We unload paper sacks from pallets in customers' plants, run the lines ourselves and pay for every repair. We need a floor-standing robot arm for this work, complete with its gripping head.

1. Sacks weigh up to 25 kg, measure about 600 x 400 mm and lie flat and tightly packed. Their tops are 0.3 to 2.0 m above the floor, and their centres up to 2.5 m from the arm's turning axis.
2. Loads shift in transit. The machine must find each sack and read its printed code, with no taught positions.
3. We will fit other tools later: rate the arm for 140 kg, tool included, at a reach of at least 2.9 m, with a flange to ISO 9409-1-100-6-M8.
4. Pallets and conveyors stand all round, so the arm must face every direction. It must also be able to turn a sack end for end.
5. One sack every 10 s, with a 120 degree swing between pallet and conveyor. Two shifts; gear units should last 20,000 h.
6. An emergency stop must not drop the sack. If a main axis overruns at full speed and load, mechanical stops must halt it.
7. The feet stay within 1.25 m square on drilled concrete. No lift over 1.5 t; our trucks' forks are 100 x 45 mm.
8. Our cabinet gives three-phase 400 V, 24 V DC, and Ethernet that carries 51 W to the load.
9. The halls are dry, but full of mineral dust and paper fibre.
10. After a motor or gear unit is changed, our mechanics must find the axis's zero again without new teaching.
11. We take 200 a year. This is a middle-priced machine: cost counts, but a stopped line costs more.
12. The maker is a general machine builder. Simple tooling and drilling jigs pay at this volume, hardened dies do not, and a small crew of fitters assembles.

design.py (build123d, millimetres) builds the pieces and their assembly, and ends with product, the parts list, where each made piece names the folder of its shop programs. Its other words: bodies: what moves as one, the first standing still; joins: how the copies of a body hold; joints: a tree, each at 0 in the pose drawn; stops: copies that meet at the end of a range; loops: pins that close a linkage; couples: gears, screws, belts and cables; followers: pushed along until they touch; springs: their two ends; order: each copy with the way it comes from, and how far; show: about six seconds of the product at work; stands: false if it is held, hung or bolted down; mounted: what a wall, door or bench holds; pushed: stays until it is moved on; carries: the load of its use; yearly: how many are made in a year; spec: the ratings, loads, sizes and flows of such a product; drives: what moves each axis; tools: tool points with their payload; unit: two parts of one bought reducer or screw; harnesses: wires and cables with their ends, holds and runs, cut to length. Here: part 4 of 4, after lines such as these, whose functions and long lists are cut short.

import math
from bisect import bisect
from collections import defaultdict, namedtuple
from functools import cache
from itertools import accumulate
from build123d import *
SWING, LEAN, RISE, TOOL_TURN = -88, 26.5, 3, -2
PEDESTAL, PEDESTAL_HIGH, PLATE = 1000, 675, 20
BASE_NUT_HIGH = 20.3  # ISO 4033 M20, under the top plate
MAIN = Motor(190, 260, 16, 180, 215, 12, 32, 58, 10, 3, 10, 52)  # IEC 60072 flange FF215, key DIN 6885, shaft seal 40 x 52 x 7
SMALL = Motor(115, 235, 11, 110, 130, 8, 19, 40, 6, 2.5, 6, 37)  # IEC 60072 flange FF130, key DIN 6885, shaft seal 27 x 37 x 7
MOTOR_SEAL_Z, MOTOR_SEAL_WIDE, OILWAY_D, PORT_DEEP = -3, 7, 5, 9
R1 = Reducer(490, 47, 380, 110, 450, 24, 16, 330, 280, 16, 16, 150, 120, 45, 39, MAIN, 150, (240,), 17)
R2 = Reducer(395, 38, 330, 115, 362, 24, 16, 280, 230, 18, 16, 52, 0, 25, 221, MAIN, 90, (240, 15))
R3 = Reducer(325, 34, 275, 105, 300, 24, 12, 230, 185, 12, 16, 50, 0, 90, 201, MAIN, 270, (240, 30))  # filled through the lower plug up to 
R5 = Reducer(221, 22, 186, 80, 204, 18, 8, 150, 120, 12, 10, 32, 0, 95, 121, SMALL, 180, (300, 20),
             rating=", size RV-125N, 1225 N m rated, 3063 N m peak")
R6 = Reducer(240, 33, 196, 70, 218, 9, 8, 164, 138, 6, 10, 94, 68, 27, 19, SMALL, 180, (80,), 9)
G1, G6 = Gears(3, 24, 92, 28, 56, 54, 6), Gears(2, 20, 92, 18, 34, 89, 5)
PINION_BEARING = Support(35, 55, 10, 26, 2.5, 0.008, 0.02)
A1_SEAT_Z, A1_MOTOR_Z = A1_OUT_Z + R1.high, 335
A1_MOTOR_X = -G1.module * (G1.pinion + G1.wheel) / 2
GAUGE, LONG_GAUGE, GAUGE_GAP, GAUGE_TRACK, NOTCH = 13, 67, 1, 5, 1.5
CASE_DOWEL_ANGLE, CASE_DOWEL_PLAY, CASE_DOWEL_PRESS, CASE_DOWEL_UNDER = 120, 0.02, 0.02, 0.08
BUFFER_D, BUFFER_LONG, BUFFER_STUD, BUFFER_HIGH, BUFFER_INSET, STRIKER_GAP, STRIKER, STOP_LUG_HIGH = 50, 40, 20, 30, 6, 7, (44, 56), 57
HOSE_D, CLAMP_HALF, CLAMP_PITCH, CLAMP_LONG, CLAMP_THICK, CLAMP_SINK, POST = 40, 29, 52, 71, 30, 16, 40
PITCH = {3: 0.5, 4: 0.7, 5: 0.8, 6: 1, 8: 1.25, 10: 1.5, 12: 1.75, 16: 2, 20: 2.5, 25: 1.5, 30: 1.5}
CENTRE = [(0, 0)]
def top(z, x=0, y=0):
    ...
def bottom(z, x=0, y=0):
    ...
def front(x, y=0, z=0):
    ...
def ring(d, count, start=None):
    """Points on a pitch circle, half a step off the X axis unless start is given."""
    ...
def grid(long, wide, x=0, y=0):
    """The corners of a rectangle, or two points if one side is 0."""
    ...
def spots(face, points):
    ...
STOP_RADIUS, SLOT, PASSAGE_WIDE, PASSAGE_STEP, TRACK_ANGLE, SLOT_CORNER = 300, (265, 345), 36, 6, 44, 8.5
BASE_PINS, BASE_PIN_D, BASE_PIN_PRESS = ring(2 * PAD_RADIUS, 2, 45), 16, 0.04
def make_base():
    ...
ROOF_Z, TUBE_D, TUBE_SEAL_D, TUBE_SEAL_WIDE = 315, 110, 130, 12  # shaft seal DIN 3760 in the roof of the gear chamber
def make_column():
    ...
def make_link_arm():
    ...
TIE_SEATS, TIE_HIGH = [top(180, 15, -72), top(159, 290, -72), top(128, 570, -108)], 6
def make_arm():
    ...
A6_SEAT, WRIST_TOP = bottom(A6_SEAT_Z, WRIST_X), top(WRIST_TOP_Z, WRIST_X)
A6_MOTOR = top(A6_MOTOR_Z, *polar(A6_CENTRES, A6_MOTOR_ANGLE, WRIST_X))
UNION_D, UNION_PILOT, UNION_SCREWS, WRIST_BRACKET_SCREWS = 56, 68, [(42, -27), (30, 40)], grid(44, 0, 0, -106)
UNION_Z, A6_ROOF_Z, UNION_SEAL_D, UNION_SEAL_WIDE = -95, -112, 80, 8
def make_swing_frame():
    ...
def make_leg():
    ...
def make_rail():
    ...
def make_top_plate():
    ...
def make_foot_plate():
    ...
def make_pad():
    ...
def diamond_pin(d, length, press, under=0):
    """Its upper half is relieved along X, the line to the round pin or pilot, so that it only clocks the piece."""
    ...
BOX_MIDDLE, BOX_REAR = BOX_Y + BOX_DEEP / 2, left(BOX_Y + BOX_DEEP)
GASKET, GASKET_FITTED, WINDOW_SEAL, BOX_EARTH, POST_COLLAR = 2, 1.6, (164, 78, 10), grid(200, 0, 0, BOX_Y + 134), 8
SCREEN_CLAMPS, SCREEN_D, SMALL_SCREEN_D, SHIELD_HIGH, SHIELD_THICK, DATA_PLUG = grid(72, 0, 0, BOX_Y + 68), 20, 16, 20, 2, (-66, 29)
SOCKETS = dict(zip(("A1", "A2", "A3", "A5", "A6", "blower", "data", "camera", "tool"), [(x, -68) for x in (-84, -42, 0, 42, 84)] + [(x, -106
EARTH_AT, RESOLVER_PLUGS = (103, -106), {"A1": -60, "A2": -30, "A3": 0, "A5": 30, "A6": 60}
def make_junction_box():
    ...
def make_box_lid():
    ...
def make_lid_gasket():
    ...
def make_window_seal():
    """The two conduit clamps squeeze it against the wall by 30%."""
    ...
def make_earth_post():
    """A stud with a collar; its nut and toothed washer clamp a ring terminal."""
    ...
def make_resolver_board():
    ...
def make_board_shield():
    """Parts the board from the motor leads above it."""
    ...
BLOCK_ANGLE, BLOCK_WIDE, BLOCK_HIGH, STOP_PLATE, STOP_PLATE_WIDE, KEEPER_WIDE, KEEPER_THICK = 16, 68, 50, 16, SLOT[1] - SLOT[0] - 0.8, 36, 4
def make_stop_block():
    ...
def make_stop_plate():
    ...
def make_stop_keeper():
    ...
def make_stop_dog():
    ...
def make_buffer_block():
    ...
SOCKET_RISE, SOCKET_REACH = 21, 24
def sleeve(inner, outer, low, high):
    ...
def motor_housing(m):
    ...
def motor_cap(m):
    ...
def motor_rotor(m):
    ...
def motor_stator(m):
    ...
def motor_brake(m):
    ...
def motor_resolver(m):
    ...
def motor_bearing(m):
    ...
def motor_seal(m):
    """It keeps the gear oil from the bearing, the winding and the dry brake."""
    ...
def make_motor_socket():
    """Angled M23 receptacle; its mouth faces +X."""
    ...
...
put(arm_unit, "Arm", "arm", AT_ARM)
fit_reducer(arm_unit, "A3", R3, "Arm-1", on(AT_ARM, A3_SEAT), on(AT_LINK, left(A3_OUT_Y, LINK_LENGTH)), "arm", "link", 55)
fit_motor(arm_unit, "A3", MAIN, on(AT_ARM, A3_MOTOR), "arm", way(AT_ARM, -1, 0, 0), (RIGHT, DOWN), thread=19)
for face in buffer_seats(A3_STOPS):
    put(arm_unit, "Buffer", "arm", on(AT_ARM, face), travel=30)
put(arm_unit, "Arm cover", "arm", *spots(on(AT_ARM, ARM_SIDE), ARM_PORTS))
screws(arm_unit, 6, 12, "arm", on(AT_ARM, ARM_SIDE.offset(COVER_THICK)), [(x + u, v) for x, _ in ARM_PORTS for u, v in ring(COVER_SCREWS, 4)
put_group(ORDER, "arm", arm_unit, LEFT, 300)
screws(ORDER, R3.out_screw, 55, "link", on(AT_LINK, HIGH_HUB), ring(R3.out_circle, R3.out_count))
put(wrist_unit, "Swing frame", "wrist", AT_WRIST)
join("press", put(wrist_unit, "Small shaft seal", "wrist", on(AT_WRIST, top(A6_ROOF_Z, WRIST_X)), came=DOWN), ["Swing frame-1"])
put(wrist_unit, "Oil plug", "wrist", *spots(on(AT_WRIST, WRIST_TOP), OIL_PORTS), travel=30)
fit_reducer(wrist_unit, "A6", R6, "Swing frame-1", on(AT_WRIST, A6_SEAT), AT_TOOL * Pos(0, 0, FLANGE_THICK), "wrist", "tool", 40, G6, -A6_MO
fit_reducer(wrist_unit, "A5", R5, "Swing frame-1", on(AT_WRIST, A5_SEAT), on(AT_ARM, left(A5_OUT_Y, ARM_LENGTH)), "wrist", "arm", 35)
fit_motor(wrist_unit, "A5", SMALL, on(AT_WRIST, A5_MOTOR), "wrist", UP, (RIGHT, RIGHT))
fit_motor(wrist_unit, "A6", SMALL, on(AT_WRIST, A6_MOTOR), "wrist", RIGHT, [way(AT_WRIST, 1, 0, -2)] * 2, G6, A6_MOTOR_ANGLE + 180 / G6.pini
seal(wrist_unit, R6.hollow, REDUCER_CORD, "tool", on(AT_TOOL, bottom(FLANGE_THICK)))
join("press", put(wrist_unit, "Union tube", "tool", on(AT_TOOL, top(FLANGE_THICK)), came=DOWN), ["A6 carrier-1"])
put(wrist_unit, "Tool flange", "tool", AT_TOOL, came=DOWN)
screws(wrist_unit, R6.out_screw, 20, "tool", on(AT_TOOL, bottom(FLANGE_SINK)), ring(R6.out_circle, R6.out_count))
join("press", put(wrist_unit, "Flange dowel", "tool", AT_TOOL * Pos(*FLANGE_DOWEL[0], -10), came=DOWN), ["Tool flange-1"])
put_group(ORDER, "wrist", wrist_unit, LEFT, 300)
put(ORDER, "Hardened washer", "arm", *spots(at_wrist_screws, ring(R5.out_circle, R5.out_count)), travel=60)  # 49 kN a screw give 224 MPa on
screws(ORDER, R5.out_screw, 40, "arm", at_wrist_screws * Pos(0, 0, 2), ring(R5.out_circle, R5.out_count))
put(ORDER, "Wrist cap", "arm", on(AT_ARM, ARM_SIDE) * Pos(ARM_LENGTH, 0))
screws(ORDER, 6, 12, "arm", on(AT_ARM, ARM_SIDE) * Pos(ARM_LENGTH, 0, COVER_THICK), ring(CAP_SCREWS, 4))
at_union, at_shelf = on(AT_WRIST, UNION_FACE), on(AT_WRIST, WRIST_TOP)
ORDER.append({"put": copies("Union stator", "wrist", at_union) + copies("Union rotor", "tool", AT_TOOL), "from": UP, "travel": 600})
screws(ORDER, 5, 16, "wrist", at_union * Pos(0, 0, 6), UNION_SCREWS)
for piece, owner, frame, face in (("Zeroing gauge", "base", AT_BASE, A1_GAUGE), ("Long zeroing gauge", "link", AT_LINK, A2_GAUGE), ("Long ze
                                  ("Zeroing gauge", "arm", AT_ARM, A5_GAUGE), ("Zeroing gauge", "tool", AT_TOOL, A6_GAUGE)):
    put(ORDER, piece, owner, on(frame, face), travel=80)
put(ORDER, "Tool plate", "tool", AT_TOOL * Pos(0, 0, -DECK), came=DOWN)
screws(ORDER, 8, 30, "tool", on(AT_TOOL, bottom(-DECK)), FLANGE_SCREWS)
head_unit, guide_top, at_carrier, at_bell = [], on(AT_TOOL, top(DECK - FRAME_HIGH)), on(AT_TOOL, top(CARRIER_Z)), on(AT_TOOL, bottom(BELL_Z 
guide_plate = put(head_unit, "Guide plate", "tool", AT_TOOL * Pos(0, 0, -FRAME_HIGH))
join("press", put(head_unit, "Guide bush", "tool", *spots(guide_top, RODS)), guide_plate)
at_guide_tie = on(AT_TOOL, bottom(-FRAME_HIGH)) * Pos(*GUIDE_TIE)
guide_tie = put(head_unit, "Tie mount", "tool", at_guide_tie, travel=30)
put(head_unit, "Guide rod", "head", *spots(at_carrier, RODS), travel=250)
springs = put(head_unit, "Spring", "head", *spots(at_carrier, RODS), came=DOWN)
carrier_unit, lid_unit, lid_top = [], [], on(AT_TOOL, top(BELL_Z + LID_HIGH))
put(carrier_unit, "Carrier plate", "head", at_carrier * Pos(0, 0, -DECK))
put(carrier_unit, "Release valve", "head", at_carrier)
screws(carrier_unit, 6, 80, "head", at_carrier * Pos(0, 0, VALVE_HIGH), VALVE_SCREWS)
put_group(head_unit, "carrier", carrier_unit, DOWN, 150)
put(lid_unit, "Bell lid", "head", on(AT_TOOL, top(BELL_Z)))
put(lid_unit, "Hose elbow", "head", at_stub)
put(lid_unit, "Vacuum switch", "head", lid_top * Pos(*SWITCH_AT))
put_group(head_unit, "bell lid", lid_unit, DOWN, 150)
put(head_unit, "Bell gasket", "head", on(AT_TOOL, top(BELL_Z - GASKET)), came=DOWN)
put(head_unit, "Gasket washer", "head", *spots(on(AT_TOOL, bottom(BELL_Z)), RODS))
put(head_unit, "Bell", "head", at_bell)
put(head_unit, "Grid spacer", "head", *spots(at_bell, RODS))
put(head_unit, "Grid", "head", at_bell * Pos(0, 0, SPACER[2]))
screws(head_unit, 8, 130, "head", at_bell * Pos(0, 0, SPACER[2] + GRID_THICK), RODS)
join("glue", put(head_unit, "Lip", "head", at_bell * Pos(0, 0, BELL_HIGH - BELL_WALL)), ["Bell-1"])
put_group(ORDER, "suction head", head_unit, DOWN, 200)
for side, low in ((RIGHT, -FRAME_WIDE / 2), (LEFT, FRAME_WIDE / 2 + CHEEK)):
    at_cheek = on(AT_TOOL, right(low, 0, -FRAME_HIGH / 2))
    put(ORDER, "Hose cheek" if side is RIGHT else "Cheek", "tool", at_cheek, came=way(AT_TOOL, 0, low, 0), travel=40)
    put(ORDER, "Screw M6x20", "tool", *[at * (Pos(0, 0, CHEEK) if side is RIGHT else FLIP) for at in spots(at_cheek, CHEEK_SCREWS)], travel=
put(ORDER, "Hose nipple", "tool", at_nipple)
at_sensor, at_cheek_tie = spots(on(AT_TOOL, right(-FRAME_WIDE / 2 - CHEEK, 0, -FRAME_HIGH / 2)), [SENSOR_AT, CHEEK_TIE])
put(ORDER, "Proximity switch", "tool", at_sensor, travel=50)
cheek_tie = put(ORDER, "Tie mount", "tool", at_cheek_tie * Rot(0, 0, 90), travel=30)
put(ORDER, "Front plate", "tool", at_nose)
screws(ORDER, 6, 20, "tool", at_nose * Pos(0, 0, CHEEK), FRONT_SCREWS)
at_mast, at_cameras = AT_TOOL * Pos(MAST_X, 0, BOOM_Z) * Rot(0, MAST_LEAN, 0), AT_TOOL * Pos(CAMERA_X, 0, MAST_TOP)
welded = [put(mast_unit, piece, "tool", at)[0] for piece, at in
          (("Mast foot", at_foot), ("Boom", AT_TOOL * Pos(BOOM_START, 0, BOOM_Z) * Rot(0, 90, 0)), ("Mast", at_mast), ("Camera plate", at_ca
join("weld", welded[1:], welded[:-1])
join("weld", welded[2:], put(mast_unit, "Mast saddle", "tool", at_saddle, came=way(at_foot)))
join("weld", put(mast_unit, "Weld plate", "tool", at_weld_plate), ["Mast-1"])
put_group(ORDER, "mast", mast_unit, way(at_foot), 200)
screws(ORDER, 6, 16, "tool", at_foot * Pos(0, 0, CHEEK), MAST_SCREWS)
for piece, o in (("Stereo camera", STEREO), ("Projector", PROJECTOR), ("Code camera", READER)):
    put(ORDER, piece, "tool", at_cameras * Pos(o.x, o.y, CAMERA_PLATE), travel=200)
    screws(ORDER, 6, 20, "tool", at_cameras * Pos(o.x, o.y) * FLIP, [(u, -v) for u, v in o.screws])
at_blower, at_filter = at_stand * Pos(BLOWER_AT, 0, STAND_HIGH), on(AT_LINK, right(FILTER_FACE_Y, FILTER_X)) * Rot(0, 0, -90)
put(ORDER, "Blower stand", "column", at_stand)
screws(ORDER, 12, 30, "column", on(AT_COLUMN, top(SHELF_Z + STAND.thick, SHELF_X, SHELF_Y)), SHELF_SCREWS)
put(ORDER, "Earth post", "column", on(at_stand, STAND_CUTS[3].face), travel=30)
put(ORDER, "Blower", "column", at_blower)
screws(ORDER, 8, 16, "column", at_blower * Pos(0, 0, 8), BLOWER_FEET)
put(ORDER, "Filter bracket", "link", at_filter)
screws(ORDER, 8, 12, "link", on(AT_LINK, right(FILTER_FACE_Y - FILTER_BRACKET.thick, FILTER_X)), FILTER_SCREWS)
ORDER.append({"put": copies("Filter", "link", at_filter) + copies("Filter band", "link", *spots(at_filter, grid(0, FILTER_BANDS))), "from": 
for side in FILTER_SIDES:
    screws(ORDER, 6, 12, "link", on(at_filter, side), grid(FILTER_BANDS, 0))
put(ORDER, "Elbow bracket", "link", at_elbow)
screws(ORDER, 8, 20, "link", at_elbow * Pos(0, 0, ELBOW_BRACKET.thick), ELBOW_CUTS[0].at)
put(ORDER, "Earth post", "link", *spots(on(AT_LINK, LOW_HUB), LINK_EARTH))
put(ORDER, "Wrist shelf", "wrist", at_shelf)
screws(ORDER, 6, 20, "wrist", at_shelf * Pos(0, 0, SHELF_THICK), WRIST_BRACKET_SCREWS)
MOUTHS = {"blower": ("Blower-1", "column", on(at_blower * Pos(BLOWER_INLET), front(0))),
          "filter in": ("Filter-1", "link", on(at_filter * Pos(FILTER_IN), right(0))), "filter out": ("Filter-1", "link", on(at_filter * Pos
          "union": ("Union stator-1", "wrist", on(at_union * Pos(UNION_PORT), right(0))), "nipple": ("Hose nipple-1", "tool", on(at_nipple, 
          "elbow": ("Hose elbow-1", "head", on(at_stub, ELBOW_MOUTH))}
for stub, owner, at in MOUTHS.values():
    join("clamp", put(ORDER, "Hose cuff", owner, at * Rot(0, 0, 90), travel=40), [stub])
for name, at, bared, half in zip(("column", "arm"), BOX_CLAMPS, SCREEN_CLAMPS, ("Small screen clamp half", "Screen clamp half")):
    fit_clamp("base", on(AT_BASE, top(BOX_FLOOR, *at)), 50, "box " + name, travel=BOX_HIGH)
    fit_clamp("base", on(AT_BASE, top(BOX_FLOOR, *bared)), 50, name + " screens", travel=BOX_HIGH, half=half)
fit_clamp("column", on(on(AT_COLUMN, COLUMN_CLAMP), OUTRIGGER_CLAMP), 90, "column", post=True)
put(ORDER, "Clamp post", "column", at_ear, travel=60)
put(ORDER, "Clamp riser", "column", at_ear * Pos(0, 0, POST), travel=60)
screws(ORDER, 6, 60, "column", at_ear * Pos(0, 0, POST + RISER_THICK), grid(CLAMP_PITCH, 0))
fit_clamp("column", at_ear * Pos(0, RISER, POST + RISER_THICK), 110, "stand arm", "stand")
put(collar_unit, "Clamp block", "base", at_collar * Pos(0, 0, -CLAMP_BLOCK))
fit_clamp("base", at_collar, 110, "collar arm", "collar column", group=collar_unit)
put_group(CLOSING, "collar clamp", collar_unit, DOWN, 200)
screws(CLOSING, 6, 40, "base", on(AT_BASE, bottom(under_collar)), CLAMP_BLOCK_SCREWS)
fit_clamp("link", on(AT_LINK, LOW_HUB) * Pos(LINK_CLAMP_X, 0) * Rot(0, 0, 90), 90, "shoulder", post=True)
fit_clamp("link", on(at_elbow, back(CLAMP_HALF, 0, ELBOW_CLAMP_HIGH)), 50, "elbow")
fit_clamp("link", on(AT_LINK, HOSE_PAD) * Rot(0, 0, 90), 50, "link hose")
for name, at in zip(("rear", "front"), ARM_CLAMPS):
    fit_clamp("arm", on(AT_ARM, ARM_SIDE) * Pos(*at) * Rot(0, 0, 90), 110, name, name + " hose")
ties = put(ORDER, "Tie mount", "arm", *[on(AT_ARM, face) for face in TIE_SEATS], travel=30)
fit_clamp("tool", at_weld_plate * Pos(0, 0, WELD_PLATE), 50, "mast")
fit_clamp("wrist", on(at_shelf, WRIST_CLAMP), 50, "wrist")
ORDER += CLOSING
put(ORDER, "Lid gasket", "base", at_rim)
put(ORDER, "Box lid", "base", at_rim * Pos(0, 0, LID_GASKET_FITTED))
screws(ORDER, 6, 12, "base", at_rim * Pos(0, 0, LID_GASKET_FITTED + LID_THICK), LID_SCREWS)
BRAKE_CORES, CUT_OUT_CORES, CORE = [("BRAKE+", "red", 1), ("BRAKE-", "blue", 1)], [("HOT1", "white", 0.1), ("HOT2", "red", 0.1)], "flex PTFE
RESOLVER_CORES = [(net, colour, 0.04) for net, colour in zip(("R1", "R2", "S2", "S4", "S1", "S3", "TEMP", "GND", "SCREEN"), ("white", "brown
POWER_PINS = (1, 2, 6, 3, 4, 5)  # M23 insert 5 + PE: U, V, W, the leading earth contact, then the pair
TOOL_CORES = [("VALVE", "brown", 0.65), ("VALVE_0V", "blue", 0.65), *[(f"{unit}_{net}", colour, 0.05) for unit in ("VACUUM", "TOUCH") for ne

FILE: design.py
CONDUIT, HOSE, EARTH_WIRE = "conduit 30", "clear PU suction hose", "4 mm2 flex green-yellow"


def plug(copy, by, frame, at, out):
    return {"on": copy, "by": by, "at": point(frame, *at), "out": way(frame, *out)}


def hose_end(name):
    return plug(MOUTHS[name][0], "fitting", MOUTHS[name][2], (0, 0, 0), UP)


def behind(name):
    """The solder cups of a panel socket; its insert unclips inward, so that a harness comes out whole."""
    return {**plug(panel[name], "solder", on(AT_BASE, BOX_REAR), (*SOCKETS[name], -14), (0, 0, -1)), "row": [1, 0, 0], "pitch": 3}


def earth(post, out):
    at = PLACES["Earth post"][post - 1]
    return {**plug(f"Earth post-{post}", "ring M6", at, (0, 0, POST_COLLAR), out), "row": way(at)}


def clamped(*names):
    return {name: {"by": CLAMPS[name][0], "at": point(CLAMPS[name][1]), "along": way(CLAMPS[name][1], 0, 1, 0)} for name in names}


def tied(mount, frame, d):
    return {"tie": mount, "at": point(frame, z=TIE_HIGH + d / 2), "along": way(frame, 1, 0, 0)}


def led(frame, *points):
    return [point(frame, *p) for p in points]


def phases(amps):
    return [("U", "black", amps), ("V", "brown", amps), ("W", "grey", amps), ("PE", "green-yellow", 0)]


def cable(kind, d, start, end, group, cores, first=1, pins=range(1, 10)):
    return {"kind": kind, "d": d, "from": start, "to": end,
            "cores": [[net if net in ("GND", "SCREEN") else f"{group}_{net}", str(first + k), str(pin), colour, amps]
                      for k, ((net, colour, amps), pin) in enumerate(zip(cores, pins))]}


def ethernet(start, end, amps=1.1):
    return {"kind": "black Cat6 torsion robot cable", "d": 6.5, "from": start, "to": end, "amps": amps}


def motor_ends(*axes):
    ends = {}
    for axis in axes:
        for name, by, (copy, at) in zip(("power", "resolver"), ("M23 6", "M23 12"), PLUGS[axis]):
            ends[f"{axis} {name}"] = {**plug(copy, by, at, (SOCKET_REACH, 0, SOCKET_RISE), (1, 0, 0)), "keyed": "coded insert and axis label"}
        ends[f"{axis} panel"] = behind(axis)
        ends[f"{axis} board"] = {"board": "Resolver board-1", "ref": f"J{list(RESOLVER_PLUGS).index(axis) + 1}", "keyed": "axis label and cut length"}
    return ends


def power_wires(start, end, group, size, amps, pair):
    """Single cores to an M23 plug: three phases, the earth and a pair."""
    cores = [(net, size, colour, load) for net, colour, load in phases(amps)] + [(net, 0.5, colour, load) for net, colour, load in pair]
    return [[f"{group}_{net}", f"{start}.{pin}", f"{end}.{pin}", f"{mm2} mm2 {CORE} {colour}", load] for (net, mm2, colour, load), pin in zip(cores, POWER_PINS)]


def motor_wires(*axes):
    return [w for axis in axes for w in power_wires(f"{axis} panel", f"{axis} power", axis, *((1, 6.5) if axis in ("A5", "A6") else (4, 19)), BRAKE_CORES)]


def resolver_cables(*axes):
    return [cable("9x0.14 screened twisted torsion robot cable", 5.5, f"{axis} board", f"{axis} resolver", axis, RESOLVER_CORES) for axis in axes]


def covered(cover, *via):
    return {"via": list(via), "cover": cover}


def single(name, start, end, holds, run, lead=None, sleeved=()):
    """A harness of one cable, or of one hose. sleeved: the stretch from the last hold on, if it needs guarding against an edge."""
    runs = [["a", *run], covered("sleeve", run[-1], *sleeved, "b")] if sleeved else [["a", *run, "b"]]
    return {"name": name, "after": LAID_AFTER, "ends": {"a": start, "b": end}, "holds": holds, "runs": runs,
            "cables": [lead or {"kind": HOSE, "d": HOSE_D, "from": "a", "to": "b"}]}

def camera_socket(piece, o, at):
    return {**plug(piece + "-1", "M12 8", at_cameras * Pos(o.x, o.y, CAMERA_PLATE), (*at, o.high + 10), UP), "keyed": "port label"}


LAID_AFTER, BESIDE_MAST = CLAMPS["wrist"][0], MAST / 2 + 3.5
HOSE_TIE = (-(MAST + HOSE_D) / 2, 0, 105)
HARNESSES = [
    {"name": "Arm set", "after": LAID_AFTER,
     "ends": {**motor_ends("A3", "A5", "A6"), "tool panel": behind("tool"), "camera panel": behind("camera"),
              "box earth": earth(2, (-1, 0, 0)), "link earth": earth(4, (0, -1, 0)),
              **{f"{name} union": {**plug("Union stator-1", "M12 8", at_union, at, (0, -1, 0)), "keyed": code} for name, code, at in zip(("tool", "camera"), ("A-coded", "X-coded"), UNION_SOCKETS)}},
     "holds": {**clamped("arm screens", "box arm", "collar arm", "stand arm", "column", "shoulder", "elbow", "rear", "front", "wrist"),
               **{name: tied(name, on(AT_ARM, face), 15) for name, face in zip(ties, TIE_SEATS)}},
     "runs": [*[covered("sleeve", f"{axis} panel", length, "arm screens") for axis, length in (("A3", 226), ("A5", 221), ("A6", 230))], ["tool panel", 236, "arm screens"], ["camera panel", 234, "arm screens"],
              ["A3 board", 115, "arm screens"], ["A5 board", 110, "arm screens"], ["A6 board", 115, "arm screens"], ["box earth", 100, "arm screens"], ["arm screens", 34, "box arm"],
              ["shoulder", 250, *led(AT_LINK, (122, -252, -25), (105, -228, -70), (42, -205, -68)), "link earth"],
              {"via": ["box arm", 440, *led(AT_BASE, (33, 200, 20), (30, 85, 2), (29, 25, 25)), "collar arm", 703, "stand arm",
                       900, *led(AT_COLUMN, (6, 8, 870), (20, -48, 895), (36, -102, 868), (42, -124, 790), (40, -122, 620), (8, -118, 520), (-42, -160, 435)), "column",
                       635, *led(AT_COLUMN, (100, -330, 420), (255, -330, 460), (338, -285, 560)), "shoulder",
                       1376, *led(AT_LINK, (290, -285, 0), (620, -315, 0), (1000, -295, 0), (1200, -283, 0), (1300, -300, 0)), "elbow",
                       885, *led(AT_ARM, (110, -500, -10), (400, -300, -15)), "rear", 281, "front",
                       690, *led(AT_WRIST, (-100, -270, -20), (70, -310, -50)), "wrist"], "cover": CONDUIT},
              covered("sleeve", "rear", 440, *led(AT_ARM, (735, -215, 30), (755, -192, 118), (680, -130, 142)), ties[2], 290, ties[1], 295, ties[0]),
              covered("sleeve", ties[0], 350, *led(AT_ARM, (-90, -35, 160), (-115, -8, 70)), "A3 power"),
              [ties[0], 670, *led(AT_ARM, (-110, -30, 165), (-190, 40, 30), (-195, 110, -85), (-150, 165, -130)), "A3 resolver"],
              covered("sleeve", "wrist", 525, *led(AT_WRIST, (172, -85, -35), (110, -55, 80), (12, -5, 127), (-16, 65, 92)), "A5 power"),
              ["wrist", 540, *led(AT_WRIST, (177, -80, -40), (117, -48, 80), (38, 5, 122), (16, 90, 85)), "A5 resolver"],
              covered("sleeve", "wrist", 205, "A6 power"), ["wrist", 220, "A6 resolver"], ["wrist", 120, "tool union"], ["wrist", 120, "camera union"]],
     "wires": [["PE", "box earth.1", "link earth.1", EARTH_WIRE], *motor_wires("A3", "A5", "A6")],
     "cables": [*resolver_cables("A3", "A5", "A6"), cable("8x0.25 screened torsion robot cable", 6.5, "tool panel", "tool union", "TOOL", TOOL_CORES), ethernet("camera panel", "camera union")]},
    {"name": "Column set", "after": LAID_AFTER,
     "ends": {**motor_ends("A1", "A2"), "blower panel": behind("blower"), "blower": {**plug("Blower-1", "M23 6", at_blower, BLOWER_SOCKET, (0, 1, 0)), "keyed": "coded insert"},
              "box earth": earth(1, (1, 0, 0)), "column earth": earth(3, (0, 1, 0))},
     "holds": clamped("column screens", "box column", "collar column", "stand"),
     "runs": [*[covered("sleeve", f"{name} panel", length, "column screens") for name, length in (("A1", 230), ("A2", 221), ("blower", 236))],
              ["A1 board", 115, "column screens"], ["A2 board", 110, "column screens"], ["box earth", 100, "column screens"], ["column screens", 34, "box column"],
              covered(CONDUIT, "box column", 440, *led(AT_BASE, (-33, 200, 20), (-30, 85, 2), (-29, 25, 25)), "collar column", 703, "stand"),
              ["stand", 330, *led(AT_COLUMN, (-28, -22, 838), (-56, 0, 790), (-58, 50, 705)), "column earth"],
              covered("sleeve", "stand", 490, *led(AT_COLUMN, (-20, -55, 850), (-35, -100, 790), (-10, -111, 600), (-25, -111, 525)), "A1 power"),
              ["stand", 410, *led(AT_COLUMN, (-25, -50, 845), (-48, -90, 790), (-15, -111, 620)), "A1 resolver"],
              covered("sleeve", "stand", 455, *led(AT_COLUMN, (45, -15, 848), (85, 90, 815), (135, 190, 770), (190, 224, 752)), "A2 power"),
              ["stand", 510, *led(AT_COLUMN, (42, -12, 842), (80, 105, 805), (140, 225, 765), (215, 266, 752)), "A2 resolver"],
              covered("sleeve", "stand", 230, *led(AT_COLUMN, (-25, -32, 865), (-12, -25, 915), (8, -5, 945)), "blower")],
     "wires": [["PE", "box earth.1", "column earth.1", EARTH_WIRE], *motor_wires("A1", "A2"), *power_wires("blower panel", "blower", "BLOWER", 0.75, 4.6, CUT_OUT_CORES)],
     "cables": resolver_cables("A1", "A2")},
    {"name": "Board lead", "after": LAID_AFTER, "ends": {"panel": behind("data"), "board": {"board": "Resolver board-1", "ref": "J6"}},
     "runs": [["panel", 200, *led(AT_BASE, (-15, 530, 115), (-45, 515, 88)), "board"]],
     "cables": [{"kind": "4x0.25 screened twisted cable", "d": 4.5, "from": "panel", "to": "board",
                 "cores": [["+24V", "1", "1", "brown", 0.7], ["GND", "2", "2", "white", 0.7], ["BUS_A", "3", "3", "green", 0.05], ["BUS_B", "4", "4", "yellow", 0.05]]}]},
    {"name": "Head leads", "after": LAID_AFTER,
     "ends": {"union": {**plug("Union rotor-1", "M12 8", AT_TOOL, (*ROTOR_SOCKETS[0], ROTOR_END), DOWN), "keyed": "A-coded"},
              "valve": plug("Release valve-1", "M8 3", at_carrier, VALVE_SOCKET, (-1, 0, 0)),
              "vacuum": plug("Vacuum switch-1", "M8 3", lid_top * Pos(*SWITCH_AT), SWITCH_SOCKET, UP),
              "touch": plug("Proximity switch-1", "lead", at_sensor, (0, 0, SENSOR_LONG - SENSOR_REACH), UP)},
     "holds": {"cheek": tied(cheek_tie[0], at_cheek_tie * Rot(0, 0, 90), 3.5)},
     "runs": [["union", 165, *led(AT_TOOL, (-38, 10, -200)), "valve"],
              ["union", 300, *led(AT_TOOL, (25, -40, -190), (48, -130, -205)), "vacuum"],
              ["union", 195, *led(AT_TOOL, (-22, -40, -172), (-40, -100, -168), (-88, -112, -142)), "cheek", 115, *led(AT_TOOL, (-98, -125, -65), (-88, -150, -48)), "touch"]],
     "cables": [cable(f"{len(pins)}x0.25 flex sensor cable", 3.5, "union", end, "TOOL", TOOL_CORES[first - 1:], first, pins)
                for end, first, pins in (("valve", 1, (4, 3)), ("vacuum", 3, (1, 3, 4)), ("touch", 6, (1, 2, 3)))]},
    single("Camera cable", {**plug("Union rotor-1", "M12 8", AT_TOOL, (*ROTOR_SOCKETS[1], ROTOR_END), DOWN), "keyed": "X-coded"}, camera_socket("Projector", PROJECTOR, PROJECTOR_SOCKETS[1]),
           {"frame": tied(guide_tie[0], at_guide_tie, 6.5), "boom": {"tie": "Boom-1", "at": point(AT_TOOL, 250, BESIDE_MAST, BOOM_Z), "along": way(AT_TOOL, 1, 0, 0)},
            **{name: {"tie": "Mast-1", "at": point(at_mast, 0, BESIDE_MAST, z), "along": way(at_mast)} for name, z in (("low", 70), ("middle", 190), ("high", 310))}},
           [195, *led(AT_TOOL, (5, 25, -185), (18, 70, -168), (55, 82, -147)), "frame", 215, *led(AT_TOOL, (150, 78, -143), (185, 50, -95), (215, 28, -55)), "boom", 140, "low", 121, "middle", 121, "high"],
           ethernet("a", "b"), sleeved=[860, *led(at_cameras, (10, 135, -45), (25, 165, 160), (30, 121, 290), (30, 40, 350), (30, -85, 305))]),
    single("Stereo cable", camera_socket("Projector", PROJECTOR, PROJECTOR_SOCKETS[2]), camera_socket("Stereo camera", STEREO, STEREO_SOCKETS[0]), {},
           [330, *led(at_cameras, (0, -60, 265), (8, 70, 235))], ethernet("a", "b", 0.25)),
    single("Code camera cable", camera_socket("Projector", PROJECTOR, PROJECTOR_SOCKETS[0]), camera_socket("Code camera", READER, CENTRE[0]), {},
           [410, *led(at_cameras, (45, -260, 300), (80, -365, 220))], ethernet("a", "b", 0.1)),
    single("Blower hose", hose_end("blower"), hose_end("filter in"), {},
           [1710, *led(AT_COLUMN, (-300, -430, 820), (-200, -590, 520), (80, -590, 420), (250, -610, 650))]),
    # One hose from the filter along the arm to the rotary union on the wrist, so that it needs no slack for the turns of A6
    single("Arm hose", hose_end("filter out"), hose_end("union"), clamped("link hose", "rear hose", "front hose"),
           [350, "link hose", 1240, *led(AT_ARM, (-40, -600, -60), (150, -640, 60), (400, -370, 20)), "rear hose", 281, "front hose",
            895, *led(AT_WRIST, (-100, -330, -20), (110, -370, -55), (265, -250, -68))]),
    # From the union, which frees the line over the whole travel of A6, round the head of the mast and down in one S-bend, which takes the head's stroke
    single("Head hose", hose_end("nipple"), hose_end("elbow"),
           {**clamped("mast"), "mast tie": {"tie": "Mast-1", "at": point(at_mast, *HOSE_TIE), "along": way(at_mast, 0, 0.6, 1)}},
           [1050, *led(AT_TOOL, (148, -160, 42), (216, -222, 106), (306, -317, 213), (400, -340, 347), (470, -230, 440), (468, -100, 432)), "mast",
            385, *led(AT_TOOL, (410, 62, 255), (370, 42, 145)), "mast tie",
            685, *led(AT_TOOL, (310, -95, -10), (255, -222, -50), (130, -270, -88), (48, -220, -135))])]

# Pieces
ORANGE, BLACK, WHITE = "#f2671c paint", "#1c1d1f paint", "#e6e8ea paint"
IRON, CAST_ALU, ALU, SHEET_ALU, STEEL = "ductile iron", "aluminium A356", "aluminium 6061-T6", "aluminium 5052-H32", "mild steel S235"
GEAR_STEEL = "case-hardening steel 16MnCr5"
MADE = [
    (STEEL, WHITE, ["Leg", "Rail", "Top plate", "Foot plate", "Pad", "Filter bracket", "Blower stand"]),
    (IRON, BLACK, ["Base"]), (IRON, ORANGE, ["Column", "Link arm"]), (CAST_ALU, ORANGE, ["Arm", "Swing frame"]), (CAST_ALU, BLACK, ["Junction box"]),
    (SHEET_ALU, BLACK, ["Box lid"]), (SHEET_ALU, ORANGE, ["Arm cover", "Wrist cap"]), (SHEET_ALU, "aluminium", ["Bell", "Board shield"]), ("FR4", "green plastic", ["Resolver board"]),
    (STEEL, "blackened steel", ["Stop keeper", "Pin nut"]), (STEEL, "zinc steel", ["Clamp block"]), (STEEL, BLACK, ["Elbow bracket", "Wrist shelf", "Outrigger", "Clamp riser"]),
    ("steel C45", "blackened steel", ["Stop plate", "Stop dog", "Buffer block", "Cable tube", "Union tube"]), (GEAR_STEEL, "steel", ["A1 pinion", "A1 wheel", "A6 pinion", "A6 wheel"]),
    ("alloy steel 42CrMo4", "blackened steel", ["Balancer pin"]), ("steel C45", "nickel", ["Tool flange"]), ("steel C45", "chrome", ["Guide rod"]),
    ("steel C45", "zinc steel", ["End washer", "Small end washer"]),
    ("phosphor bronze", "bronze", ["Guide bush"]), ("spring steel", "zinc steel", ["Spring"]), ("stainless steel 304", "stainless steel", ["Grid"]), ("foam", "black rubber", ["Lip", "Window seal", "Lid gasket"]),
    ("rubber EPDM", "black rubber", ["Bell gasket"]),
    (ALU, "aluminium", ["Clamp post", "Tool plate", "Guide plate", "Cheek", "Hose cheek", "Front plate", "Carrier plate", "Bell lid", "Grid spacer"]),
    (ALU, "#3a3b3d paint", ["Mast foot", "Boom", "Mast", "Mast saddle", "Weld plate", "Camera plate"])]
REDUCER_PARTS = ("reducer case", "carrier", "cycloid disc", "crankshaft", "input gear", "main bearing", "input bearing", "lip seal")
REDUCERS = {  # with the grams of each part
    "A1": (R1, (38000, 35000, 8600, 720, 4000, 2000, 420, 330)),
    "A2": (R2, (22000, 31000, 7700, 1200, 560, 1700, 150, 320)),
    "A3": (R3, (14000, 19000, 4500, 700, 1500, 1300, 140, 200)),
    "A5": (R5, (4600, 5000, 1250, 240, 640, 480, 70, 50)),
    "A6": (R6, (6400, 4900, 1200, 100, 1200, 380, 150, 38))}
MOTORS = {"Main": (MAIN, 26, "AC servomotor 400 V 5.5 kW at 3000 rpm, 26 N m and 19 A at stall, 65 N m peak, 83 V per 1000 rpm, 4500 rpm at most, with 24 V brake of 32 N m, resolver and Pt1000"),
          "Wrist": (SMALL, 8.5, "AC servomotor 400 V 2 kW at 3000 rpm, 8 N m and 6.5 A at stall, 20 N m peak, 74 V per 1000 rpm, 5000 rpm at most, with 24 V brake of 10 N m, resolver and Pt1000")}


def thread(d, start, end, male=False, fine=0):
    return {"male": male, "d": d, "pitch": fine or PITCH[d], "from": list(start), "to": list(end)}


def tapped(d, face, at, depth):
    return [thread(d, point(place), point(place, z=-depth)) for place in spots(face, at)]


def bought(name, finish, material, grams, threads=()):
    return {"bought": name, "finish": finish, "material": material, "grams": round(grams), **({"threads": list(threads)} if threads else {})}


PIECES = {name: {"folder": name.lower().replace(" ", "_"), "material": material, "finish": finish} for material, finish, names in MADE for name in names}
PIECES.update({name: {"bought": name.replace("Screw", "ISO4762")} for name in PLACES if name.startswith("Screw")})
PIECES.update({f"Dowel {d}x{long}": bought(f"diamond locating pin {d} x {long}, hardened and ground, shank r6", "steel", "steel", grams) for d, long, grams in ((10, 28, 14), (6, 20, 4))})
PIECES.update({name: {"bought": name.replace("O-ring", "ORING"), "material": "rubber FKM"} for name in PLACES if name.startswith("O-ring")})
for axis, (r, masses) in REDUCERS.items():
    threads = {"reducer case": [t for a in r.ports for t in tapped(8, rim_port(r, a), CENTRE, PORT_DEEP)],
               "carrier": tapped(r.out_screw, top(r.high), ring(r.out_circle, r.out_count), round(1.9 * r.out_screw)) + tapped(5, top(r.high), TUBE_SCREWS if r is R1 else [], 12),
               "input gear": tapped((G1 if r is R1 else G6).screw, bottom(-r.neck), wheel_screws(r), 14) if r.hollow else ()}
    for part, grams in zip(REDUCER_PARTS, masses):
        finish = {"reducer case": BLACK if r is R1 else ORANGE, "lip seal": "black rubber"}.get(part, "steel")
        PIECES[f"{axis} {part}"] = bought(f"{'hollow' if r.hollow else 'sealed'} two-stage cycloidal reducer, {r.d} mm, {r.ratio}:1{r.rating}", finish, "rubber FKM" if part == "lip seal" else "steel",
                                          grams, threads.get(part, ()))
for size, (m, kilograms, name) in MOTORS.items():
    for part, share, finish in (("housing", 220, BLACK), ("cap", 70, BLACK), ("stator", 350, "copper"), ("rotor", 210, "steel"), ("brake", 110, "steel"), ("resolver", 10, "copper"),
                                ("bearing", 10, "steel"), ("socket", 5, "nickel"), ("lip seal", 0.5, "black rubber")):
        PIECES[f"{size} motor {part}"] = bought(name, finish, {BLACK: "aluminium", "black rubber": "rubber FKM"}.get(finish, "steel"), share * kilograms,
                                                tapped(m.end_screw, top(m.shaft_length), CENTRE, 24) if part == "rotor" else ())
# The ribs in the clamps, the swivel bearings in the counterbalance's eyes and the air ways in filter, blower and valve are not drawn
BALANCER, UNION, FILTER = "hydropneumatic counterbalance cylinder, pulls 15 to 22 kN, stroke 350", "rotary union DN25 for vacuum, with slip rings for Ethernet and 8 x 2 A", "vacuum filter G1 1/4 with bands"
PIECES.update({
    "Balancer barrel": bought(BALANCER, BLACK, "steel", 28000), "Balancer rod": bought(BALANCER, "chrome", "steel", 6000),
    "Union stator": bought(UNION, BLACK, "aluminium", 500),
    "Union rotor": bought(UNION, "aluminium", "aluminium", 1100, tapped(ELBOW_THREAD, on(Rot(0, 0, NIPPLE_ANGLE), front(UNION_D / 2, 0, NIPPLE_Z)), CENTRE, 16)),
    "Filter": bought(FILTER, BLACK, "steel", 2300, [t for side in FILTER_SIDES for t in tapped(6, side.offset(-3), grid(FILTER_BANDS, 0), 14)]),
    "Filter band": bought(FILTER, WHITE, "steel", 100),
    "Blower": bought("side-channel blower 400 V 2.2 kW, with relief valve at 25 kPa and thermal cut-out", "#1f2a4d paint", "aluminium", 30000),
    **{piece: bought(f"swivel hose {kind}, M30x1.5 for 32 mm hose, bore 25", "aluminium", "aluminium", grams, [thread(ELBOW_THREAD, (0, 0, 0), (0, 0, -14), True)])
       for piece, kind, grams in (("Hose nipple", "nipple with long bent neck", 130), ("Hose elbow", "elbow 45 degrees", 70))},
    "Hose cuff": bought("hose cuff 32 mm with worm-drive clip", "grey plastic", "TPU", 30),
    "Release valve": bought("solenoid release valve DN32 with foot seal, 24 V 15 W, shut without power", "#b5544c paint", "aluminium", 900),

    "Vacuum switch": bought("vacuum switch 24 V PNP with swivel elbow", "grey plastic", "PBT", 160, [thread(10, (0, 0, 0), (0, 0, -10), True, 1)]),
    "Proximity switch": bought("inductive proximity switch M12x1 with lock nut, range 2 mm, 24 V PNP", "nickel", "brass", 30, [thread(12, (0, 0, 0), (0, 0, -SENSOR_REACH), True, 1)]),
    **{piece: bought(name, BLACK, "aluminium", grams, tapped(6, bottom(0), [(u, -v) for u, v in o.screws], 12)) for piece, name, grams, o in (
        ("Stereo camera", "stereo camera, PoE 10 W", 1700, STEREO), ("Projector", "pattern projector 15 W with three-port PoE switch, fed by IEEE 802.3bt", 1900, PROJECTOR),
        ("Code camera", "code-reading camera with lens, PoE 4 W", 450, READER))},
    "Buffer": bought("polyurethane stop buffer 50 x 40 on a steel foot with stud M10", "black rubber", "TPU", 160, [thread(10, (0, 0, 0), (0, 0, -BUFFER_STUD), True)]),
    "Stop block": bought("crush absorber of corrugated aluminium honeycomb, 350 kg/m3, 25 MPa, pre-crushed, 68 x 50, mitred", "aluminium", "aluminium", 165),
    "Small shaft seal": bought("radial shaft seal AS 65 x 80 x 8", "black rubber", "rubber FKM", 25),
    "Shaft seal": bought("radial shaft seal DIN 3760 AS 110 x 130 x 12", "black rubber", "rubber FKM", 90),
    **{f"Pinion bearing {part} ring": bought("deep-groove ball bearing 61907 C3, 35 x 55 x 10", "steel", "steel", 40) for part in ("inner", "outer")},
    **{name: bought(f"strain relief clamp half with rubber liner and a contact strip for screens, {d} mm", "aluminium", "aluminium", 130)
       for name, d in (("Screen clamp half", SCREEN_D), ("Small screen clamp half", SMALL_SCREEN_D))},
    "Support ring": bought("support ring DIN 988, 35 x 45 x 2.5", "steel", "steel", 12),
    "Shield spacer": bought("spacer sleeve 8 x 4.3 x 20", "nickel", "brass", 6),
    "Pin washer": bought("large washer ISO 7093 for M16, 300 HV", "zinc steel", "steel", 41),
    "Diamond pin": bought("diamond locating pin 16 x 40, hardened and ground, shank u6", "steel", "steel", 52),
    "Clamp half": bought("DIN 3015 pipe clamp half with ribbed bore, group 5, 40 mm", "black plastic", "PP", 25),
    "Tie mount": bought("cable tie mount with stud M6", "black plastic", "PA6", 4, [thread(6, (0, 0, 0), (0, 0, -12), True)]),
    **{piece: bought(f"mastering gauge cartridge M8 with sprung pin and cap, reach {reach}", "white plastic", "steel", grams, [thread(8, (0, 0, 0), (0, 0, GAUGE_GAP + 3 - reach), True)])
       for piece, reach, grams in (("Zeroing gauge", GAUGE, 18), ("Long zeroing gauge", LONG_GAUGE, 38))},
    "Oil level plug": bought("oil level plug M8 with cap", "white plastic", "steel", 25, [thread(8, (0, 0, 0), (0, 0, -8), True)]),
    "Oil plug": bought("magnetic oil plug M8", "zinc steel", "steel", 10, [thread(8, (0, 0, 0), (0, 0, -8), True)]),
    "Earth stud": bought("earth bolt M8", "brass", "brass", 25, [thread(8, (0, 0, 0), (0, 0, -20), True)]),
    "Earth post": bought("earth stud M6 with collar, toothed washer and nut", "brass", "brass", 15, [thread(6, (0, 0, 0), (0, 0, -8), True)]),
    "Panel socket": bought("M23 panel socket, coded, thread M25x1.5", "nickel", "brass", 70, [thread(25, (0, 0, 0), (0, 0, -14), True)]),
    "Floor anchor": bought("chemical anchor stud M16, drawn down to the floor", "zinc steel", "steel", 100, [thread(16, (0, 0, 65), (0, 0, 0), True)]),
    "Anchor washer": {"bought": "ISO7089 M16"}, "Anchor nut": {"bought": "ISO4032 M16"},
    "Base nut": bought("high hexagon nut ISO 4033 M20, class 12", "blackened steel", "steel", 73, tapped(20, top(BASE_NUT_HIGH), CENTRE, BASE_NUT_HIGH)),
    "Base washer": {"bought": "ISO7089 M20"}, "Hardened washer": {"bought": "ISO7089 M10"}, "Gasket washer": {"bought": "ISO7089 M8"},  # all three 300 HV
    "Locating pin": {"bought": "ISO2338 16x40"}, "Flange dowel": {"bought": "ISO2338 8x24"}})


def placed(name, piece):
    return [place * piece for place in PLACES[name]]


if __name__ == "__main__":
    assembly = Compound(children=[
        *placed("Foot plate", make_foot_plate()),  # Foot plate
        *placed("Leg", make_leg()),  # Leg
        *placed("Rail", make_rail()),  # Rail
        *placed("Top plate", make_top_plate()),  # Top plate
        *placed("Pad", make_pad()),  # Pad
        *placed("Column", make_column()),  # Column
        *placed("A1 wheel", make_a1_wheel()),  # A1 wheel
        *placed("Base", make_base()),  # Base
        *placed("Stop block", make_stop_block()),  # Stop block
        *placed("Stop plate", make_stop_plate()),  # Stop plate
        *placed("Stop keeper", make_stop_keeper()),  # Stop keeper
        *placed("Small end washer", make_small_end_washer()),  # Small end washer
        *placed("Stop dog", make_stop_dog()),  # Stop dog
        *placed("Cable tube", make_cable_tube()),  # Cable tube
        *placed("A1 pinion", make_a1_pinion()),  # A1 pinion
        *placed("End washer", make_end_washer()),  # End washer
        *placed("Junction box", make_junction_box()),  # Junction box
        *placed("Resolver board", make_resolver_board()),  # Resolver board
        *placed("Board shield", make_board_shield()),  # Board shield
        *placed("Window seal", make_window_seal()),  # Window seal
        *placed("Buffer block", make_buffer_block()),  # Buffer block
        *placed("Balancer pin", make_balancer_pin()),  # Balancer pin
        *placed("Pin nut", make_pin_nut()),  # Pin nut
        *placed("Link arm", make_link_arm()),  # Link arm
        *placed("Arm", make_arm()),  # Arm
        *placed("Arm cover", make_arm_cover()),  # Arm cover
        *placed("Swing frame", make_swing_frame()),  # Swing frame
        *placed("A6 wheel", make_a6_wheel()),  # A6 wheel
        *placed("A6 pinion", make_a6_pinion()),  # A6 pinion
        *placed("Union tube", make_union_tube()),  # Union tube
        *placed("Tool flange", make_tool_flange()),  # Tool flange
        *placed("Wrist cap", make_wrist_cap()),  # Wrist cap
        *placed("Tool plate", make_tool_plate()),  # Tool plate
        *placed("Guide plate", make_guide_plate()),  # Guide plate
        *placed("Guide bush", make_guide_bush()),  # Guide bush
        *placed("Guide rod", make_guide_rod()),  # Guide rod
        *placed("Spring", make_spring()),  # Spring
        *placed("Carrier plate", make_carrier_plate()),  # Carrier plate
        *placed("Bell lid", make_bell_lid()),  # Bell lid
        *placed("Bell gasket", make_bell_gasket()),  # Bell gasket
        *placed("Bell", make_bell()),  # Bell
        *placed("Grid spacer", make_grid_spacer()),  # Grid spacer
        *placed("Grid", make_grid()),  # Grid
        *placed("Lip", make_lip()),  # Lip
        *placed("Hose cheek", make_hose_cheek()),  # Hose cheek
        *placed("Cheek", make_cheek()),  # Cheek
        *placed("Front plate", make_front_plate()),  # Front plate
        *placed("Mast foot", make_mast_foot()),  # Mast foot
        *placed("Boom", make_boom()),  # Boom
        *placed("Mast", make_mast()),  # Mast
        *placed("Camera plate", make_camera_plate()),  # Camera plate
        *placed("Mast saddle", make_mast_saddle()),  # Mast saddle
        *placed("Weld plate", make_weld_plate()),  # Weld plate
        *placed("Blower stand", make_blower_stand()),  # Blower stand
        *placed("Filter bracket", make_filter_bracket()),  # Filter bracket
        *placed("Elbow bracket", make_elbow_bracket()),  # Elbow bracket
        *placed("Wrist shelf", make_wrist_shelf()),  # Wrist shelf
        *placed("Outrigger", make_outrigger()),  # Outrigger
        *placed("Clamp post", make_clamp_post()),  # Clamp post
        *placed("Clamp riser", make_clamp_riser()),  # Clamp riser
        *placed("Clamp block", make_clamp_block()),  # Clamp block
        *placed("Lid gasket", make_lid_gasket()),  # Lid gasket
        *placed("Box lid", make_box_lid()),  # Box lid
        *placed("Locating pin", dowel(BASE_PIN_D, 40)),  # Locating pin
        *placed("Diamond pin", diamond_pin(BASE_PIN_D, 2 * PLATE, BASE_PIN_PRESS)),  # Diamond pin
        *placed("Dowel 10x28", diamond_pin(10, 28, CASE_DOWEL_PRESS, CASE_DOWEL_UNDER)),  # Dowel 10x28
        *placed("Dowel 6x20", diamond_pin(6, 20, CASE_DOWEL_PRESS, CASE_DOWEL_UNDER)),  # Dowel 6x20
        *placed("Floor anchor", dowel(16, 65)),  # Floor anchor
        *placed("Anchor washer", sleeve(8.5, 15, 0, 3)),  # Anchor washer
        *placed("Anchor nut", nut(16, 24, 14.8)),  # Anchor nut
        *placed("A1 reducer case", reducer_case(R1)),  # A1 reducer case
        *placed("A1 main bearing", main_bearing(R1)),  # A1 main bearing
        *placed("A1 lip seal", lip_seal(R1)),  # A1 lip seal
        *placed("A1 carrier", reducer_carrier(R1)),  # A1 carrier
        *placed("A1 cycloid disc", cycloid_disc(R1)),  # A1 cycloid disc
        *placed("A1 crankshaft", crankshaft(R1)),  # A1 crankshaft
        *placed("A1 input bearing", input_bearing(R1)),  # A1 input bearing
        *placed("A1 input gear", reducer_input(R1)),  # A1 input gear
        *placed("Zeroing gauge", gauge(GAUGE)),  # Zeroing gauge
        *placed("Long zeroing gauge", gauge(LONG_GAUGE)),  # Long zeroing gauge
        *placed("Oil level plug", stud(8, 8, 17, 16)),  # Oil level plug
        *placed("Oil plug", stud(8, 8, 14, 5)),  # Oil plug
        *placed("O-ring 380x2", o_ring(380, 2)),  # O-ring 380x2
        *placed("Base washer", sleeve(10.5, 18.5, 0, 3)),  # Base washer
        *placed("Base nut", nut(20, 30, BASE_NUT_HIGH)),  # Base nut
        *placed("O-ring 120x2", o_ring(120, 2)),  # O-ring 120x2
        *placed("Shaft seal", sleeve(TUBE_D / 2, TUBE_SEAL_D / 2, 0, TUBE_SEAL_WIDE)),  # Shaft seal
        *placed("Main motor stator", motor_stator(MAIN)),  # Main motor stator
        *placed("Main motor housing", motor_housing(MAIN)),  # Main motor housing
        *placed("Main motor brake", motor_brake(MAIN)),  # Main motor brake
        *placed("Main motor resolver", motor_resolver(MAIN)),  # Main motor resolver
        *placed("Main motor cap", motor_cap(MAIN)),  # Main motor cap
        *placed("Main motor bearing", motor_bearing(MAIN)),  # Main motor bearing
        *placed("Main motor lip seal", motor_seal(MAIN)),  # Main motor lip seal
        *placed("Main motor socket", make_motor_socket()),  # Main motor socket
        *placed("Main motor rotor", motor_rotor(MAIN)),  # Main motor rotor
        *placed("O-ring 180x1.5", o_ring(180, 1.5)),  # O-ring 180x1.5
        *placed("Panel socket", stud(25, 14, 30, 24)),  # Panel socket
        *placed("Earth stud", stud(8, 20, 16, 12)),  # Earth stud
        *placed("Earth post", make_earth_post()),  # Earth post
        *placed("A2 reducer case", reducer_case(R2)),  # A2 reducer case
        *placed("A2 main bearing", main_bearing(R2)),  # A2 main bearing
        *placed("A2 lip seal", lip_seal(R2)),  # A2 lip seal
        *placed("A2 carrier", reducer_carrier(R2)),  # A2 carrier
        *placed("A2 cycloid disc", cycloid_disc(R2)),  # A2 cycloid disc
        *placed("A2 crankshaft", crankshaft(R2)),  # A2 crankshaft
        *placed("A2 input bearing", input_bearing(R2)),  # A2 input bearing
        *placed("A2 input gear", reducer_input(R2)),  # A2 input gear
        *placed("O-ring 330x2", o_ring(330, 2)),  # O-ring 330x2
        *placed("Buffer", make_buffer()),  # Buffer
        *placed("Balancer barrel", make_balancer_barrel()),  # Balancer barrel
        *placed("Balancer rod", make_balancer_rod()),  # Balancer rod
        *placed("A3 reducer case", reducer_case(R3)),  # A3 reducer case
        *placed("A3 main bearing", main_bearing(R3)),  # A3 main bearing
        *placed("A3 lip seal", lip_seal(R3)),  # A3 lip seal
        *placed("A3 carrier", reducer_carrier(R3)),  # A3 carrier
        *placed("A3 cycloid disc", cycloid_disc(R3)),  # A3 cycloid disc
        *placed("A3 crankshaft", crankshaft(R3)),  # A3 crankshaft
        *placed("A3 input bearing", input_bearing(R3)),  # A3 input bearing
        *placed("A3 input gear", reducer_input(R3)),  # A3 input gear
        *placed("O-ring 275x2", o_ring(275, 2)),  # O-ring 275x2
        *placed("A6 reducer case", reducer_case(R6)),  # A6 reducer case
        *placed("A6 main bearing", main_bearing(R6)),  # A6 main bearing
        *placed("A6 lip seal", lip_seal(R6)),  # A6 lip seal
        *placed("A6 carrier", reducer_carrier(R6)),  # A6 carrier
        *placed("A6 cycloid disc", cycloid_disc(R6)),  # A6 cycloid disc
        *placed("A6 crankshaft", crankshaft(R6)),  # A6 crankshaft
        *placed("A6 input bearing", input_bearing(R6)),  # A6 input bearing
        *placed("A6 input gear", reducer_input(R6)),  # A6 input gear
        *placed("O-ring 196x2", o_ring(196, 2)),  # O-ring 196x2
        *placed("A5 reducer case", reducer_case(R5)),  # A5 reducer case
        *placed("A5 main bearing", main_bearing(R5)),  # A5 main bearing
        *placed("A5 lip seal", lip_seal(R5)),  # A5 lip seal
        *placed("A5 carrier", reducer_carrier(R5)),  # A5 carrier
        *placed("A5 cycloid disc", cycloid_disc(R5)),  # A5 cycloid disc
        *placed("A5 crankshaft", crankshaft(R5)),  # A5 crankshaft
        *placed("A5 input bearing", input_bearing(R5)),  # A5 input bearing
        *placed("A5 input gear", reducer_input(R5)),  # A5 input gear
        *placed("O-ring 186x2", o_ring(186, 2)),  # O-ring 186x2
        *placed("Wrist motor stator", motor_stator(SMALL)),  # Wrist motor stator
        *placed("Wrist motor housing", motor_housing(SMALL)),  # Wrist motor housing
        *placed("Wrist motor brake", motor_brake(SMALL)),  # Wrist motor brake
        *placed("Wrist motor resolver", motor_resolver(SMALL)),  # Wrist motor resolver
        *placed("Wrist motor cap", motor_cap(SMALL)),  # Wrist motor cap
        *placed("Wrist motor bearing", motor_bearing(SMALL)),  # Wrist motor bearing
        *placed("Wrist motor lip seal", motor_seal(SMALL)),  # Wrist motor lip seal
        *placed("Wrist motor socket", make_motor_socket()),  # Wrist motor socket
        *placed("Wrist motor rotor", motor_rotor(SMALL)),  # Wrist motor rotor
        *placed("O-ring 110x1.5", o_ring(110, 1.5)),  # O-ring 110x1.5
        *placed("O-ring 68x2", o_ring(68, 2)),  # O-ring 68x2
        *placed("Small shaft seal", sleeve(UNION_TUBE_D / 2, UNION_SEAL_D / 2, 0, UNION_SEAL_WIDE)),  # Small shaft seal
        *placed("Pinion bearing inner ring", bearing_ring(PINION_BEARING, True)),  # Pinion bearing inner ring
        *placed("Pinion bearing outer ring", bearing_ring(PINION_BEARING, False)),  # Pinion bearing outer ring
        *placed("Support ring", sleeve(17.5, 22.5, 0, PINION_BEARING.ring)),  # Support ring
        *placed("Flange dowel", dowel(8, 24)),  # Flange dowel
        *placed("Union stator", make_union_stator()),  # Union stator
        *placed("Union rotor", make_union_rotor()),  # Union rotor
        *placed("Tie mount", make_tie_mount()),  # Tie mount
        *placed("Release valve", make_release_valve()),  # Release valve
        *placed("Hose nipple", hose_bend(NIPPLE_KNEE, NIPPLE_MOUTH, 34)),  # Hose nipple
        *placed("Hose elbow", hose_bend(ELBOW_KNEE, ELBOW_MOUTH, 38)),  # Hose elbow
        *placed("Vacuum switch", make_vacuum_switch()),  # Vacuum switch
        *placed("Proximity switch", make_proximity_switch()),  # Proximity switch
        *placed("Stereo camera", optic(STEREO, STEREO_SOCKETS)),  # Stereo camera
        *placed("Projector", optic(PROJECTOR, PROJECTOR_SOCKETS)),  # Projector
        *placed("Code camera", optic(READER, CENTRE)),  # Code camera
        *placed("Blower", make_blower()),  # Blower
        *placed("Filter", make_filter()),  # Filter
        *placed("Filter band", make_filter_band()),  # Filter band
        *placed("Hose cuff", make_hose_cuff()),  # Hose cuff
        *placed("Clamp half", make_clamp_half()),  # Clamp half
        *placed("Screen clamp half", make_clamp_half(SCREEN_D)),  # Screen clamp half
        *placed("Small screen clamp half", make_clamp_half(SMALL_SCREEN_D)),  # Small screen clamp half
        *placed("Shield spacer", sleeve(2.15, 4, 0, SHIELD_HIGH)),  # Shield spacer
        *placed("Pin washer", sleeve(8.5, 25, 0, 3)),  # Pin washer

        *placed("Hardened washer", sleeve(5.25, 10, 0, 2)),  # Hardened washer
        *placed("Gasket washer", sleeve(4.2, 8, 0, GASKET_FITTED)),  # Gasket washer
        *placed("Screw M4x30", screw(4, 30)),  # Screw M4x30
        *placed("Screw M5x16", screw(5, 16)),  # Screw M5x16
        *placed("Screw M5x20", screw(5, 20)),  # Screw M5x20
        *placed("Screw M5x25", screw(5, 25)),  # Screw M5x25
        *placed("Screw M6x12", screw(6, 12)),  # Screw M6x12
        *placed("Screw M6x16", screw(6, 16)),  # Screw M6x16
        *placed("Screw M6x20", screw(6, 20)),  # Screw M6x20
        *placed("Screw M6x35", screw(6, 35)),  # Screw M6x35
        *placed("Screw M6x40", screw(6, 40)),  # Screw M6x40
        *placed("Screw M6x50", screw(6, 50)),  # Screw M6x50
        *placed("Screw M6x60", screw(6, 60)),  # Screw M6x60
        *placed("Screw M6x70", screw(6, 70)),  # Screw M6x70
        *placed("Screw M6x80", screw(6, 80)),  # Screw M6x80
        *placed("Screw M6x90", screw(6, 90)),  # Screw M6x90
        *placed("Screw M6x110", screw(6, 110)),  # Screw M6x110
        *placed("Screw M8x12", screw(8, 12)),  # Screw M8x12
        *placed("Screw M8x16", screw(8, 16)),  # Screw M8x16
        *placed("Screw M8x20", screw(8, 20)),  # Screw M8x20
        *placed("Screw M8x25", screw(8, 25)),  # Screw M8x25
        *placed("Screw M8x30", screw(8, 30)),  # Screw M8x30
        *placed("Screw M8x35", screw(8, 35)),  # Screw M8x35
        *placed("Screw M8x40", screw(8, 40)),  # Screw M8x40
        *placed("Screw M8x130", screw(8, 130)),  # Screw M8x130
        *placed("Screw M10x20", screw(10, 20)),  # Screw M10x20
        *placed("Screw M10x25", screw(10, 25)),  # Screw M10x25
        *placed("Screw M10x40", screw(10, 40)),  # Screw M10x40
        *placed("Screw M12x30", screw(12, 30)),  # Screw M12x30
        *placed("Screw M12x35", screw(12, 35)),  # Screw M12x35
        *placed("Screw M12x55", screw(12, 55)),  # Screw M12x55
        *placed("Screw M16x55", screw(16, 55)),  # Screw M16x55
        *placed("Screw M16x65", screw(16, 65)),  # Screw M16x65
        *placed("Screw M16x110", screw(16, 110)),  # Screw M16x110
        *placed("Screw M16x130", screw(16, 130)),  # Screw M16x130
        *placed("Screw M20x65", screw(20, 65)),  # Screw M20x65
        *placed("Screw M20x100", screw(20, 100)),  # Screw M20x100
    ])


def hinge(name, parent, child, frame, axis, travel=None):
    return {"name": name, "type": "hinge", "on": parent, "moves": child, "at": point(frame), "axis": axis, **({"range": travel} if travel else {})}


def reach(swing, shoulder, elbow, turn, seconds, head=0):
    return {"move": {"A1": swing, "A2": shoulder, "A3": elbow, "A5": -shoulder - elbow, "A6": turn, "head": head}, "seconds": seconds}


A1_NOW, A2_NOW, A3_NOW = SWING + 90, -90 - LEAN, 90 + LEAN - RISE
product = {
    "name": "Sack depalletizing robot",
    "yearly": 200,
    "pieces": PIECES,
    "bodies": dict(BODIES),
    "joins": JOINS,
    "joints": [
        # Each range is the axis's own. Some mixes of A2, A3 and A5 bring the head against column or arm, and the controller bars them
        hinge("A1", "base", "column", AT_BASE * Pos(0, 0, A1_SEAT_Z), UP, [-185 - A1_NOW, 185 - A1_NOW]),
        hinge("A2", "column", "link", AT_LINK, LEFT, [-140 - A2_NOW, -5 - A2_NOW]),
        hinge("A3", "link", "arm", AT_ARM, LEFT, [-A3_NOW, 155 - A3_NOW]),
        hinge("A5", "arm", "wrist", AT_WRIST, LEFT, [-125 - RISE, 100 - RISE]),
        # The axis turns 350 degrees each way. With this head level, mast and hoses clear arm, conduit and arm hose from -85 to +125, where the cell's limits keep it: enough for a sack at any angle
        hinge("A6", "wrist", "tool", AT_TOOL, UP, [-350 - TOOL_TURN, 350 - TOOL_TURN]),
        hinge("A1 input", "column", "A1 input", AT_BASE * Pos(0, 0, A1_SEAT_Z), UP),
        hinge("A1 rotor", "column", "A1 rotor", AT_COLUMN * Pos(A1_MOTOR_X, 0, A1_MOTOR_Z), UP),
        hinge("A2 rotor", "column", "A2 rotor", AT_LINK, LEFT),
        hinge("A3 rotor", "arm", "A3 rotor", AT_ARM, LEFT),
        hinge("A5 rotor", "wrist", "A5 rotor", AT_WRIST, LEFT),
        hinge("A6 input", "wrist", "A6 input", on(AT_WRIST, A6_SEAT), UP),
        hinge("A6 rotor", "wrist", "A6 rotor", on(AT_WRIST, A6_MOTOR), UP),
        hinge("sliding stop", "base", "stop block", stop_track, UP, [BLOCK_ANGLE - TRACK_ANGLE, TRACK_ANGLE - BLOCK_ANGLE]),
        hinge("balancer swing", "column", "balancer barrel", barrel_at, LEFT),
        {"name": "balancer stroke", "type": "slide", "on": "balancer barrel", "moves": "balancer rod", "at": point(barrel_at, 500), "axis": list(stroke_way)},
        {"name": "head", "type": "slide", "on": "tool", "moves": "head", "at": point(guide_top), "axis": UP, "range": [0, STROKE]}],
    "stops": [{"joint": "head", "at": 0, "between": ["Guide rod-1", "Guide bush-1"]}, {"joint": "head", "at": STROKE, "between": ["Guide rod-1", "Tool plate-1"]}],
    "loops": [{"between": ["balancer rod", "link"], "at": list(lug_eye), "axis": LEFT}],
    "followers": [{"joint": "sliding stop", "between": ["Stop plate-1", "Stop dog-1"], "pushed": True}],
    "couples": [
        *[{"follows": axis + (" input" if r.hollow else " rotor"), "drive": axis, "ratio": r.ratio * (1 if axis in ("A2", "A6") else -1),
           "between": [f"{axis} input gear-1", f"{axis} crankshaft-1"], "unit": True} for axis, (r, _) in REDUCERS.items()],
        *[{"follows": f"{axis} rotor", "drive": f"{axis} input", "ratio": -g.wheel / g.pinion, "between": [f"{axis} pinion-1", f"{axis} wheel-1"]} for axis, g in (("A1", G1), ("A6", G6))]],
    "springs": [{"copy": name, "from": ["head", point(at_carrier, *at)], "to": ["tool", point(at_carrier, *at, SPRING_FITTED)]} for name, at in zip(springs, RODS)],
    # Rated: motor x ratio x 0.85, at A6 the reducer's rating. Of the 9500 N m that A2 bears at full reach and load, the counterbalance takes 22 kN x 244 mm = 5370, the drive 4130
    # Rated torques hold the load; top speeds are reached for a moment in a move, where the motors induce 352 V at most and draw on their peak current
    "drives": [{"joint": axis, "by": UNITS[axis], "rated": rated, "peak": peak, "speed": speed, "brake": True} for axis, rated, peak, speed in (
        ("A1", 3300, 8250, 125), ("A2", 4880, 12200, 115), ("A3", 4440, 11100, 120), ("A5", 820, 2050, 230), ("A6", 490, 1225, 320))],
    "tools": [{"on": "Tool flange-1", "at": point(AT_TOOL), "payload_kg": 140}],
    "harnesses": HARNESSES,
    "order": ORDER,
    "show": [reach(72, 40, -8, 0, 1.4), reach(72, 58, 2, 30, 0.8), reach(72, 59, 2, 30, 0.3, 22), reach(72, 35, -8, 30, 1.2), reach(0, 15, 0, -60, 2),
             reach(0, 22, 8, -60, 0.8), reach(-115, 30, -30, 40, 1.8), reach(0, 0, 0, 0, 1.8)],
    "carries": [{"on": ["Bell-1"], "newtons": 500}],
    "stands": False,
    "mounted": feet + anchors,  # the anchors go 125 mm on into the concrete, and are drawn to the floor only
    "spec": {"grams": 1470000, "volts": 400, "mates": [["Tool flange-1", "PCD 100"]],
             "loads": [{"on": "Tool flange-1", "newtons": 1400, "way": DOWN, "at": point(AT_TOOL)}, {"on": "Balancer pin-1", "newtons": 22000, "way": list(stroke_way), "at": list(tail_eye)}],
             "flows": [{"of": "air", "bar": 0.25, "in": point(at_bell, z=BELL_HIGH), "out": point(MOUTHS["elbow"][2], z=-5), "bore": 24}]},
}
